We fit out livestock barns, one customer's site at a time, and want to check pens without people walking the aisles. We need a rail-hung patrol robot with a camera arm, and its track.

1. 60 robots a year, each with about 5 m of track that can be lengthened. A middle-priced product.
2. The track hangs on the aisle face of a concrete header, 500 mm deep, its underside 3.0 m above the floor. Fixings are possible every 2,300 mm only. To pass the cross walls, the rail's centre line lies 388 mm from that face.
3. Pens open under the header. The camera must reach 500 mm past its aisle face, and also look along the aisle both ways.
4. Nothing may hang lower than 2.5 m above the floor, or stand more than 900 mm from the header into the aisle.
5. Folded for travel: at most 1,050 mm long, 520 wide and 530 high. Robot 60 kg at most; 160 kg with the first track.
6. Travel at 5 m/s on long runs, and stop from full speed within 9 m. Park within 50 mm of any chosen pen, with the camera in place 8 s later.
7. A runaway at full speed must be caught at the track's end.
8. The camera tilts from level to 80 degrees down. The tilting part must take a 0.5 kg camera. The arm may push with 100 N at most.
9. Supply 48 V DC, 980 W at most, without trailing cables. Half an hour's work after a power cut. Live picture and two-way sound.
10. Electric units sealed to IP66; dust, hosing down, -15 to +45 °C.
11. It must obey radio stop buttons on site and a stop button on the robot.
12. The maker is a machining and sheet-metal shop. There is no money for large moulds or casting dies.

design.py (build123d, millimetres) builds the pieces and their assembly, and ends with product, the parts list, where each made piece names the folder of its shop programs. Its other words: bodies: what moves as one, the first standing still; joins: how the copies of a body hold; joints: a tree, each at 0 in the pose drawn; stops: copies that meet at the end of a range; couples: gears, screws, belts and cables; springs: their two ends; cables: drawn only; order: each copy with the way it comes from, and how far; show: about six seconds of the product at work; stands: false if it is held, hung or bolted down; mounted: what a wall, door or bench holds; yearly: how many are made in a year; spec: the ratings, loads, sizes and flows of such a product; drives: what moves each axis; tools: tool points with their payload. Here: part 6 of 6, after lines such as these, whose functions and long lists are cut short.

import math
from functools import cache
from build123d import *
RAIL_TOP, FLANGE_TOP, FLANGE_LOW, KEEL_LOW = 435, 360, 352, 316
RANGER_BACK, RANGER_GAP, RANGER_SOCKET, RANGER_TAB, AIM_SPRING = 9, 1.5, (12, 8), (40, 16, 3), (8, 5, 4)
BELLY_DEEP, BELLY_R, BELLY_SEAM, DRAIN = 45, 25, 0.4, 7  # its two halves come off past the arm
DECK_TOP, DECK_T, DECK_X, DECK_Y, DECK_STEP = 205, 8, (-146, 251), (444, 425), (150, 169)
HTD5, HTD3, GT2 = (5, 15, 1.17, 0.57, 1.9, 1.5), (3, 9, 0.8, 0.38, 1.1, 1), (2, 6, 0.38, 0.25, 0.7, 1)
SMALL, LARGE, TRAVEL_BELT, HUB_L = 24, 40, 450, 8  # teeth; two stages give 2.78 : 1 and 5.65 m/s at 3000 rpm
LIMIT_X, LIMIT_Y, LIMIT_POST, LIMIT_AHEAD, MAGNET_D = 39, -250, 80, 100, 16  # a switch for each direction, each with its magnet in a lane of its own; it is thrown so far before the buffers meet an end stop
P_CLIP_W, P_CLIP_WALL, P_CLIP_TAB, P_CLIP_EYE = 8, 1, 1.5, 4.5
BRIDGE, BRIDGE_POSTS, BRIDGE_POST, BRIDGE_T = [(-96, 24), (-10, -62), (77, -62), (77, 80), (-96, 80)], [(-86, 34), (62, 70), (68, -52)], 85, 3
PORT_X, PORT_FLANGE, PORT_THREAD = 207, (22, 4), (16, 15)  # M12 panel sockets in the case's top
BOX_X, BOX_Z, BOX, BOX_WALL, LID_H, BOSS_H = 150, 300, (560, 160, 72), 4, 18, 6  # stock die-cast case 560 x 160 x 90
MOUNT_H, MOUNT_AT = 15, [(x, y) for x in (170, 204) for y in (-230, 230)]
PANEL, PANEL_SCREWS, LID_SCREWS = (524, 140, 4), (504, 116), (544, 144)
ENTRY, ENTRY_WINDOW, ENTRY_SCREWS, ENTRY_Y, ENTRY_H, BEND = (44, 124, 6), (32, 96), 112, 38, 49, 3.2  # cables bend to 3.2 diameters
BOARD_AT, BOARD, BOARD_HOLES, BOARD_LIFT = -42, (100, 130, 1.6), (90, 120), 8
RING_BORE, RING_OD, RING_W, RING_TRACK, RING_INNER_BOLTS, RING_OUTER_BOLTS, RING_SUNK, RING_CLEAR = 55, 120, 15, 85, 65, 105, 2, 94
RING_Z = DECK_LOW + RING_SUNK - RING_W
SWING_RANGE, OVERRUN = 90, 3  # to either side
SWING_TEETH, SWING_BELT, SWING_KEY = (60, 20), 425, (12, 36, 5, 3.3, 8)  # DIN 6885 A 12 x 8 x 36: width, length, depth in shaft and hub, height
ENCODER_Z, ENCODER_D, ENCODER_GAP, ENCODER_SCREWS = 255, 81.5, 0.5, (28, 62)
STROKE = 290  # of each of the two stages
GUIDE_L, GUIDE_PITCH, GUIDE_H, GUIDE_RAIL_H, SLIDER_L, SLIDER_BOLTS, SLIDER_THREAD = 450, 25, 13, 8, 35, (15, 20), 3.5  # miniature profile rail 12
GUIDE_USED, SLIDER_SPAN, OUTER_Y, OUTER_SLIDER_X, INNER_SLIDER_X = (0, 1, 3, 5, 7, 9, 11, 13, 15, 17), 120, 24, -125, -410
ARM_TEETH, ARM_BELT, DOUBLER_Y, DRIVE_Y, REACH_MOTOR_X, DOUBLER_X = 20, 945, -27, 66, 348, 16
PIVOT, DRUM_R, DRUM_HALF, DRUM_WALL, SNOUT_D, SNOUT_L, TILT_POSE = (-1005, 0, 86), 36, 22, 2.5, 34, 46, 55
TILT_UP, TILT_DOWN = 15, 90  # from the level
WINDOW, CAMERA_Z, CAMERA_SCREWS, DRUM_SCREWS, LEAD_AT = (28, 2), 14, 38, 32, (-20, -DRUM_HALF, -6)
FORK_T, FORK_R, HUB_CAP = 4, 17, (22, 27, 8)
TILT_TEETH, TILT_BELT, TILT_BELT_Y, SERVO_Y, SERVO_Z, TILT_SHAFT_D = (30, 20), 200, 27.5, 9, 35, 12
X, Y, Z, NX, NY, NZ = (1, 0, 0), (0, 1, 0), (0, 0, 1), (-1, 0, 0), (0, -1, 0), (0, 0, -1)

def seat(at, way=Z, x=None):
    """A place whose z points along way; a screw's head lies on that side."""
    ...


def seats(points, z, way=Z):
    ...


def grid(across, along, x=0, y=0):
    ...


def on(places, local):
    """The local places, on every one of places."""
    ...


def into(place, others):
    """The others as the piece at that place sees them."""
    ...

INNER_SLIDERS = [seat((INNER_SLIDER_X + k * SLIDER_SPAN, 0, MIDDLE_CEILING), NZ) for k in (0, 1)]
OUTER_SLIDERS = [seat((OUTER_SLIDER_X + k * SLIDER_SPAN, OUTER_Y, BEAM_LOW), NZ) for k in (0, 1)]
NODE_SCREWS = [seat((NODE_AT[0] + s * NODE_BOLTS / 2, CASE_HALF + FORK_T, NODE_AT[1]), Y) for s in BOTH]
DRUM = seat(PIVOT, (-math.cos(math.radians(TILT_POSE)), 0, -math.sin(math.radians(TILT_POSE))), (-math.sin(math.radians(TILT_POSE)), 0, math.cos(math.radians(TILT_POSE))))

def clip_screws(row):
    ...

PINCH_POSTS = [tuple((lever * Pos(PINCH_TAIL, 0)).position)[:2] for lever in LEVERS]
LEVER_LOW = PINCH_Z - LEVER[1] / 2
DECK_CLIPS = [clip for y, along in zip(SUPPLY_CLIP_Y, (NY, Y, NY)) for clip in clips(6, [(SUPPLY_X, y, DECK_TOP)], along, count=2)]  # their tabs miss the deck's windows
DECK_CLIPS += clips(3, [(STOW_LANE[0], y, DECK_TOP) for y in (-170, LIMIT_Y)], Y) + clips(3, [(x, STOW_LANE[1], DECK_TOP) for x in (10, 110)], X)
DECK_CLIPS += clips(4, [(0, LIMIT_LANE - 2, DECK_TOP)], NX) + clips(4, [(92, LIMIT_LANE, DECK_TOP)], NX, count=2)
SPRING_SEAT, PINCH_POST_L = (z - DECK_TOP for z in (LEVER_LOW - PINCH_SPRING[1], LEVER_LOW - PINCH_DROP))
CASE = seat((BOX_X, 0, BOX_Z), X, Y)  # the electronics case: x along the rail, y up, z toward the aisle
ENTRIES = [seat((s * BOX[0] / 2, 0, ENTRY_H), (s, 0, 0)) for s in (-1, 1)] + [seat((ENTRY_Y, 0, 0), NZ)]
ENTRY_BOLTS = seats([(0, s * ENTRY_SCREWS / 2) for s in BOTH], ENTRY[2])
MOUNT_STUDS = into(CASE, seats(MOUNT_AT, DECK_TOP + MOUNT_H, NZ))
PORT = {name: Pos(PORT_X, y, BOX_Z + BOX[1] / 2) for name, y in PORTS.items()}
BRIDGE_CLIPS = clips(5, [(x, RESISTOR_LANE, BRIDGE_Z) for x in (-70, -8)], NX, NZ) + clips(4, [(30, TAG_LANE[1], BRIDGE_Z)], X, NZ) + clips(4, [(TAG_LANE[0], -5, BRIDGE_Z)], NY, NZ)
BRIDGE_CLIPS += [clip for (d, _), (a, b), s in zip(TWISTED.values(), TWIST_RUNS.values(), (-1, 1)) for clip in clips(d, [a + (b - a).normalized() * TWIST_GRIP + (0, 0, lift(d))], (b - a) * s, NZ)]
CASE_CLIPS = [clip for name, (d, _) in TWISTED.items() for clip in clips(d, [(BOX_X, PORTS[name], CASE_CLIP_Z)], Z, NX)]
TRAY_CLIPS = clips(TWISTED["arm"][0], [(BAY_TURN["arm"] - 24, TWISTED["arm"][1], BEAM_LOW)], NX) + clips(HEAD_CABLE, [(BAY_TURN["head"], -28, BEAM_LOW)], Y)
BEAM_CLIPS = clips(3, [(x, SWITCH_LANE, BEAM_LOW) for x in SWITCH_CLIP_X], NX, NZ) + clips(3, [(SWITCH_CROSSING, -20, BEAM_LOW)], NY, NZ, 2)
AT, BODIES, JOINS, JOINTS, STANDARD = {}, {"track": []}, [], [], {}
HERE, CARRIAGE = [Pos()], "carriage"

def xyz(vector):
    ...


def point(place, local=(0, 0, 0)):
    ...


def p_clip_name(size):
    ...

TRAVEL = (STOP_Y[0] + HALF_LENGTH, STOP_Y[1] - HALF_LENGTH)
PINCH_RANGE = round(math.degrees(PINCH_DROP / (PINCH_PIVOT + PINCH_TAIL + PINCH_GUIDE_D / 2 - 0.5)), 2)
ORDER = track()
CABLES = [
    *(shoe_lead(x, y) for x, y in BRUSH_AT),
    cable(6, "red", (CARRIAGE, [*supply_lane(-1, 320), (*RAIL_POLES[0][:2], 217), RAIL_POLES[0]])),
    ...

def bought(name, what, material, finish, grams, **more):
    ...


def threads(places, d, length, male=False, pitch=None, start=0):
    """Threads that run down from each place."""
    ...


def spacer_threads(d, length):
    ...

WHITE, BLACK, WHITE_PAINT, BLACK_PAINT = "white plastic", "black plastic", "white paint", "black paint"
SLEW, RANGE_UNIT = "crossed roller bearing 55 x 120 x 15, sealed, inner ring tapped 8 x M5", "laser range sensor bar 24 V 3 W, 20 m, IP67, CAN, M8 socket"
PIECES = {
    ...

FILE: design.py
    **bought("Slider", "carriage for miniature profile rail 12, standard, 2.84 kN", "stainless steel 420", "steel", 34, threads=threads(seats(grid(*SLIDER_BOLTS), GUIDE_H), 3, SLIDER_THREAD)),
    **bought("Stop pad", "stop bumper 12 x 7, polyurethane on a steel bush, for M4", "steel", "black rubber", 2.6),
    **bought("Arm switch", "flat inductive proximity switch 28 x 12 x 7, range 4, 24 V, IP68", "PBT-GF30", "yellow plastic", 5),
    **bought("V-ring", "V-ring seal for a 90 shaft, NBR", "rubber NBR", "black rubber", 14),
    **bought("Case", "die-cast aluminium enclosure 560 x 160 x 90, IP66, with gasket, machined to order", "aluminium A380", "grey paint", 2250,
             threads=threads(seats(grid(*LID_SCREWS), BOX[2]), 5, 16) + threads(seats(grid(*PANEL_SCREWS), BOX_WALL + BOSS_H), 4, 8) + threads(on(ENTRIES, ENTRY_BOLTS), 4, BOX_WALL, start=ENTRY[2])
             + threads(MOUNT_STUDS, 4, BOX_WALL) + threads(into(CASE, clip_screws(CASE_CLIPS)), 3, BOX_WALL, start=P_CLIP_TAB) + threads(into(CASE, PORT.values()), PORT_THREAD[0], BOX_WALL, pitch=1.5)),
    **bought("Case lid", "lid of the die-cast aluminium enclosure 560 x 160, with gasket", "aluminium A380", "grey paint", 950),
    **{k: v for side in ("Front", "Rear", "Back") for k, v in bought(f"{side} entry plate", "split cable entry frame 124 x 44 with slit grommets, for leads with plugs, IP66", "TPE", "grey plastic", 35).items()},
    **bought("Cable clip", "screw-down snap-in cable clip for 3.5 mm", "PA6", BLACK, 0.7),
    **{k: v for (d, count), _ in DECK_CLIPS + BRIDGE_CLIPS + TRAY_CLIPS + BEAM_CLIPS
       for k, v in bought(p_clip_name((d, count)), f"nylon P-clip for {count} x {d:g} mm, 8 wide, for M3", "PA6", BLACK, round(0.15 + 0.04 * d * count, 1)).items()},
    **bought("Rubber mount", "anti-vibration mount 15 x 15, M4 male-female", "steel", "black rubber", 8, threads=threads([Pos(0, 0, MOUNT_H + 10)], 4, 10, True) + threads([seat((0, 0, 0), NZ)], 4, 5)),  # rubber between steel ends
    **bought("Servo drive", "servo drive 48 V 20 A, CAN, with precharge, brake chopper, quick stop, a limit input for each direction and safe torque off", "aluminium", BLACK_PAINT, 450),
    **bought("Contactor", "DC contactor 48 V 50 A with mirror contact, coil 24 V 2 W", "PBT-GF30", BLACK, 120),
    **bought("Carrier modem", "power-line carrier modem 48 V 3 W with filter, Ethernet", "aluminium", "aluminium", 110),
    **bought("Power module", "DC UPS module 48 V 25 A with fuse, charger with a pause input, and a 24 V 8 A converter", "aluminium", "aluminium", 520),
    **bought("Computer", "fanless computer 24 V 15 W with Ethernet switch, radio and audio amplifier", "aluminium", BLACK_PAINT, 380),
    **bought("Board standoff", "brass hexagon standoff M3, 8 long, male-female", "brass", "brass", 1.8, threads=spacer_threads(3, BOARD_LIFT)),
    **bought("Encoder standoff", "brass hexagon standoff M3, 50 long, male-female", "brass", "brass", 11, threads=spacer_threads(3, ENCODER_Z - DECK_TOP)),
    **bought("Limit standoff", "brass hexagon standoff M4, 80 long, male-female", "brass", "brass", 28, threads=spacer_threads(4, LIMIT_POST)),
    **bought("Bridge standoff", "brass hexagon standoff M4, 85 long, male-female", "brass", "brass", 30, threads=spacer_threads(4, BRIDGE_POST)),
    **bought("Belly standoff", "brass hexagon standoff M4, 45 long, male-female", "brass", "brass", 16, threads=spacer_threads(4, BELLY_DEEP)),
    **bought("Speaker", "waterproof loudspeaker 57 mm, 8 ohm 3 W", "steel", BLACK, 45),
    **bought("Microphone", "waterproof microphone capsule with wind foam, 5 V", "ABS", BLACK, 8),
    **bought("Camera", "potted board camera 1080p with M12 lens and a ring of infrared lamps, 5 V 2 W, IP67", "FR4", BLACK, 18),
    **bought("Window", "glass ring window 28 x 14 x 2", "glass", "clear", 2.3),
    **bought("Head node", "head module 24 V 8 W, potted in an aluminium case, 2 W of loss: video encoder, single-pair Ethernet, and a 6 V converter with its own supply pin for the bus servo",
             "aluminium", "aluminium", 55, threads=threads(NODE_SCREWS, 3, 8, start=FORK_T)),
    **bought("Aerial", "puck aerial 2.4 GHz, M12 stud, IP67", "ABS", BLACK, 55, threads=threads(HERE, 12, 14, True, 1)),
    **bought("Aerial nut", "panel nut M12x1 of the aerial", "brass", "nickel", 4.5, threads=threads([Pos(0, 0, 4)], 12, 4, pitch=1)),
    **bought("Lamp", "LED signal lamp 16 mm, green, 24 V 0.5 W, with M8 socket, IP67", "PC", "#1f8a6a plastic", 10, threads=threads(HERE, 16, 22, True, 1) + threads([seat((0, 0, -22), NZ)], 8, 7, pitch=1)),
    **bought("Lamp nut", "panel nut M16x1 of the signal lamp", "brass", "nickel", 6, threads=threads([Pos(0, 0, 4)], 16, 4, pitch=1)),
    **bought("Stop button", "emergency stop button 22 mm, two break contacts, IP66", "PA6", "red plastic", 55, threads=threads(HERE, 22, 14, True, 1)),
    **bought("Main switch", "key-operated two-pole isolator 48 V 50 A, 22 mm, IP67", "PA6", "red plastic", 90, threads=threads([Pos(0, 0, 10)], 22, 10, True, 1)),
    **bought("Switch nut", "panel nut M22x1", "brass", "nickel", 8, threads=threads([Pos(0, 0, 4)], 22, 4, pitch=1)),
    **bought("Range sensor", RANGE_UNIT, "PC", WHITE, 95, threads=threads([seat((0, 0, -RANGER_BACK - RANGER_SOCKET[1]), NZ)], 8, 7, pitch=1)),
    **bought("Aim spring", "crest-to-crest wave spring 8 x 5, free length 7.5, 30 N at 4", "stainless spring steel 301", "stainless steel", 0.4),
    **bought("Range window", RANGE_UNIT, "PC", BLACK, 2.5),
    **bought("Light bar", "potted LED warning light bar 24 V 3 W, red and blue, IP67", "PC", "#2b2620 plastic", 40),
}
ARM_FEED = 360 / (ARM_TEETH * HTD3[0])  # degrees of a pulley for each mm of belt
AXES = [{"name": "travel", "type": "slide", "on": "track", "moves": CARRIAGE, "at": [0, 0, FLANGE_TOP], "axis": list(Y), "range": list(TRAVEL)},
        {"name": "swing", "type": "hinge", "on": CARRIAGE, "moves": "arm", "at": [0, 0, RING_Z + RING_W / 2], "axis": list(Z), "range": [-SWING_RANGE, SWING_RANGE]},  # the finger meets its stops 3 degrees further on
        {"name": "reach", "type": "slide", "on": "arm", "moves": "middle", "at": point(OUTER_SLIDERS[0], (SLIDER_SPAN / 2, 0, GUIDE_RAIL_H)), "axis": list(X), "range": [0, STROKE]},
        {"name": "second stage", "type": "slide", "on": "middle", "moves": "inner", "at": point(INNER_SLIDERS[0], (SLIDER_SPAN / 2, 0, GUIDE_RAIL_H)), "axis": list(X), "range": [0, STROKE]},
        {"name": "tilt", "type": "hinge", "on": "inner", "moves": "head", "at": list(PIVOT), "axis": list(Y), "range": [TILT_POSE - TILT_DOWN, TILT_POSE + TILT_UP]}]


def belted(follows, drive, ratio, first, second, strap):
    return {"follows": follows, "drive": drive, "ratio": ratio, "between": [first, second], "belt": strap}


product = {
    "name": "Rail-hung patrol robot with a telescopic camera arm",
    "yearly": 60,
    "pieces": PIECES,
    "bodies": BODIES,
    "joins": JOINS,
    "joints": AXES + JOINTS,
    "stops": [{"joint": "travel", "at": TRAVEL[0], "between": ["Buffer-1", "Absorber rod-2"]}, {"joint": "travel", "at": TRAVEL[1], "between": ["Buffer-3", "Absorber rod-3"]},
              {"joint": "reach", "at": 0, "between": ["Slider-1", "Stop pad-1"]}, {"joint": "reach", "at": STROKE, "between": ["Slider-2", "Stop pad-4"]},
              {"joint": "second stage", "at": 0, "between": ["Slider-3", "Stop pad-2"]}, {"joint": "second stage", "at": STROKE, "between": ["Slider-4", "Stop pad-3"]},
              *({"joint": f"pinch lever {k}", "at": at, "between": meet} for k in (1, 2) for at, meet in ((0, [f"Roller-{k}", "Rail-1"]), (PINCH_RANGE, [f"Pinch lever-{k}", f"Pinch post-{k}"])))],
    "springs": [{"copy": f"Pinch spring-{k}", "from": [CARRIAGE, xyz((x, y, DECK_TOP + SPRING_SEAT))], "to": [f"pinch lever {k}", xyz((x, y, LEVER_LOW))]} for k, (x, y) in enumerate(PINCH_POSTS, 1)],
    "couples": [*({"follows": f"wheel {k}", "drive": "travel", "between": [f"Rail-{rail}", f"Tyre-{k}"], "friction": True} for k, rail in ((1, 1), (3, 2), (4, 2))),
                belted("cross shaft", "wheel 1", LARGE / SMALL, "Small pulley-1", "Large pulley-1", "Side belt-1"),
                belted("wheel 2", "cross shaft", -SMALL / LARGE, "Large pulley-2", "Small pulley-2", "Side belt-2"),
                belted("travel motor", "cross shaft", -LARGE / SMALL, "Motor pulley-1", "Cross pulley-1", "Travel belt-1"),
                belted("swing motor", "swing", -SWING_TEETH[0] / SWING_TEETH[1], "Swing pulley-1", "Swing wheel-1", "Swing belt-1"),
                belted("reach motor", "reach", ARM_FEED, "Clamp plate-2", "Reach pulley-1", "Arm belt-2"),
                belted("drive idler", "reach", ARM_FEED, "Clamp plate-2", "Idler-1", "Arm belt-2"),
                {"follows": "rear idler", "drive": "reach", "between": ["Tapped clamp plate-1", "Idler-3"], "belt": "Arm belt-1"},  # the anchor holds this belt's upper run,
                {"follows": "second stage", "drive": "rear idler", "between": ["Idler-3", "Tapped clamp plate-1"], "belt": "Arm belt-1"},  # so its lower run doubles the stroke
                belted("front idler", "second stage", -ARM_FEED, "Tapped clamp plate-1", "Idler-2", "Arm belt-1"),
                belted("servo", "tilt", TILT_TEETH[0] / TILT_TEETH[1], "Servo pulley-1", "Tilt pulley-1", "Tilt belt-1")],
    # The travel drive is limited to 20 A, which is 125 N, and stops from top speed in 7.7 m and 2.7 s.
    # Weight (245 N with the load shifted off them) and the pinch rollers (416 N) press the driven tyres on: they need a friction of 0.19, and grip 198 N on a dusty or damp rail (0.3).
    "drives": [{"joint": "travel", "by": ["Travel motor-1", "Travel motor shaft-1"], "rated": 125, "peak": 125, "speed": 5650, "brake": True},
               {"joint": "swing", "by": ["Swing motor-1", "Swing motor shaft-1"], "rated": 8.5, "peak": 16, "speed": 45, "brake": True},
               {"joint": "reach", "by": ["Reach motor-1", "Reach motor shaft-1"], "rated": 99, "peak": 99, "speed": 100, "brake": True},
               {"joint": "tilt", "by": ["Servo-1", "Servo output-1"], "rated": 0.25, "peak": 0.6, "speed": 60}],
    "tools": [{"on": "Drum front-1", "at": point(DRUM, (0, 0, CAMERA_Z + 16)), "payload_kg": 0.5}],
    # 48 V, 25 A: lockable switch in the feed cable, supplied loose > conductor bar > four shoes > fuse box (30 A) > first pole of the main switch > power module, which charges the battery and changes over to it; battery > plug > second pole > power module.
    #   With the key out, neither source reaches the case: all is dead, and every brake is on. At top speed the robot would draw 20.5 A:
    #   there the drive eases off, and the control board pauses the charger through the 24 V cable, which holds the supply to 20.4 A.
    #   Power module > contactor > servo drive (20 A) > travel motor and its brake by the power cable, its encoder by the encoder cable. Braking gives back 600 W; chopper and resistor take 950 W at 56 V.
    #   Power module > carrier modem (3 W) > Ethernet > computer.
    # 24 V, 8 A: power module > control board, fused at 7.5 A; resettable fuses of 0.5 to 1.5 A guard every thin lead. The board feeds range sensors, tag reader, stow and limit switches, stop receiver and computer, and speaks CAN.
    #   Its two bridges drive the swing motor (limit 2.5 A) and the reach motor (limit 0.82 A, which is 99 N; a shunt reports the force) and count their encoders; the arm's two switches share the reach cable.
    #   The board lets the robot travel only while the stow switch and the arm's rear switch report the arm folded; if either is lost under way, the drive brakes to a stop. The arm unfolds only at standstill.
    #   Its low-side switches work the contactor, the travel brake (through the drive's cable), the swing and reach brakes (through the motors' cables), the lamp and the light bars.
    # Stop: the wall's and the guards' radio stop buttons and the button under the belly trip the stop receiver, as does a lost radio link.
    #   Its instant output takes the 24 V from both bridges, from the tilt servo and from the swing and reach brakes, which fall in, and has the drive brake electrically.
    #   Its delayed output follows 3 s later, at standstill: safe torque off, the contactor opens (its mirror contact reports back) and the travel brake falls in.
    # Track ends: from the tags and the motor's count the controller keeps to v = sqrt(2 x 2 m/s2 x way left), and the range sensors check that against the end stop's target; then come a limit switch and the shock absorbers.
    #   Each limit switch > control board > the drive's limit input for that direction, and the processor. Thrown, or with its lead broken, it quick-stops the drive and bars that direction only;
    #   the robot backs off under its own power, and passing the magnet again resets the switch. The last 100 of the travel at each end are overrun.
    # 5 V, 2 A and 3.3 V: converters on the control board, for its processor and the three encoders of the arm.
    # Head cable: 24 V, the tilt servo's switched 24 V, and Ethernet from the computer > head node, whose 6 V and 5 V feed tilt servo, camera and microphone. The computer also has the speaker and the aerial.
    "cables": CABLES,
    "order": ORDER,
    "show": [{"move": {"tilt": 60}, "seconds": 0.8}, {"move": {"tilt": 0, "reach": STROKE}, "seconds": 1.2}, {"move": {"swing": SWING_RANGE}, "seconds": 1},
             {"move": {"travel": 1500}, "seconds": 1.5}, {"move": {"swing": 0}, "seconds": 1}, {"move": {"reach": 0, "tilt": 45}, "seconds": 1.2}],
    "stands": False,
    "mounted": [f"{name}-{k + 1}" for name in ("Wall plate", "Wall bolt") for k in range(len(AT[name]))],
    "spec": {"volts": 48, "watts": 980, "ip": 66, "grams": 142000},
}
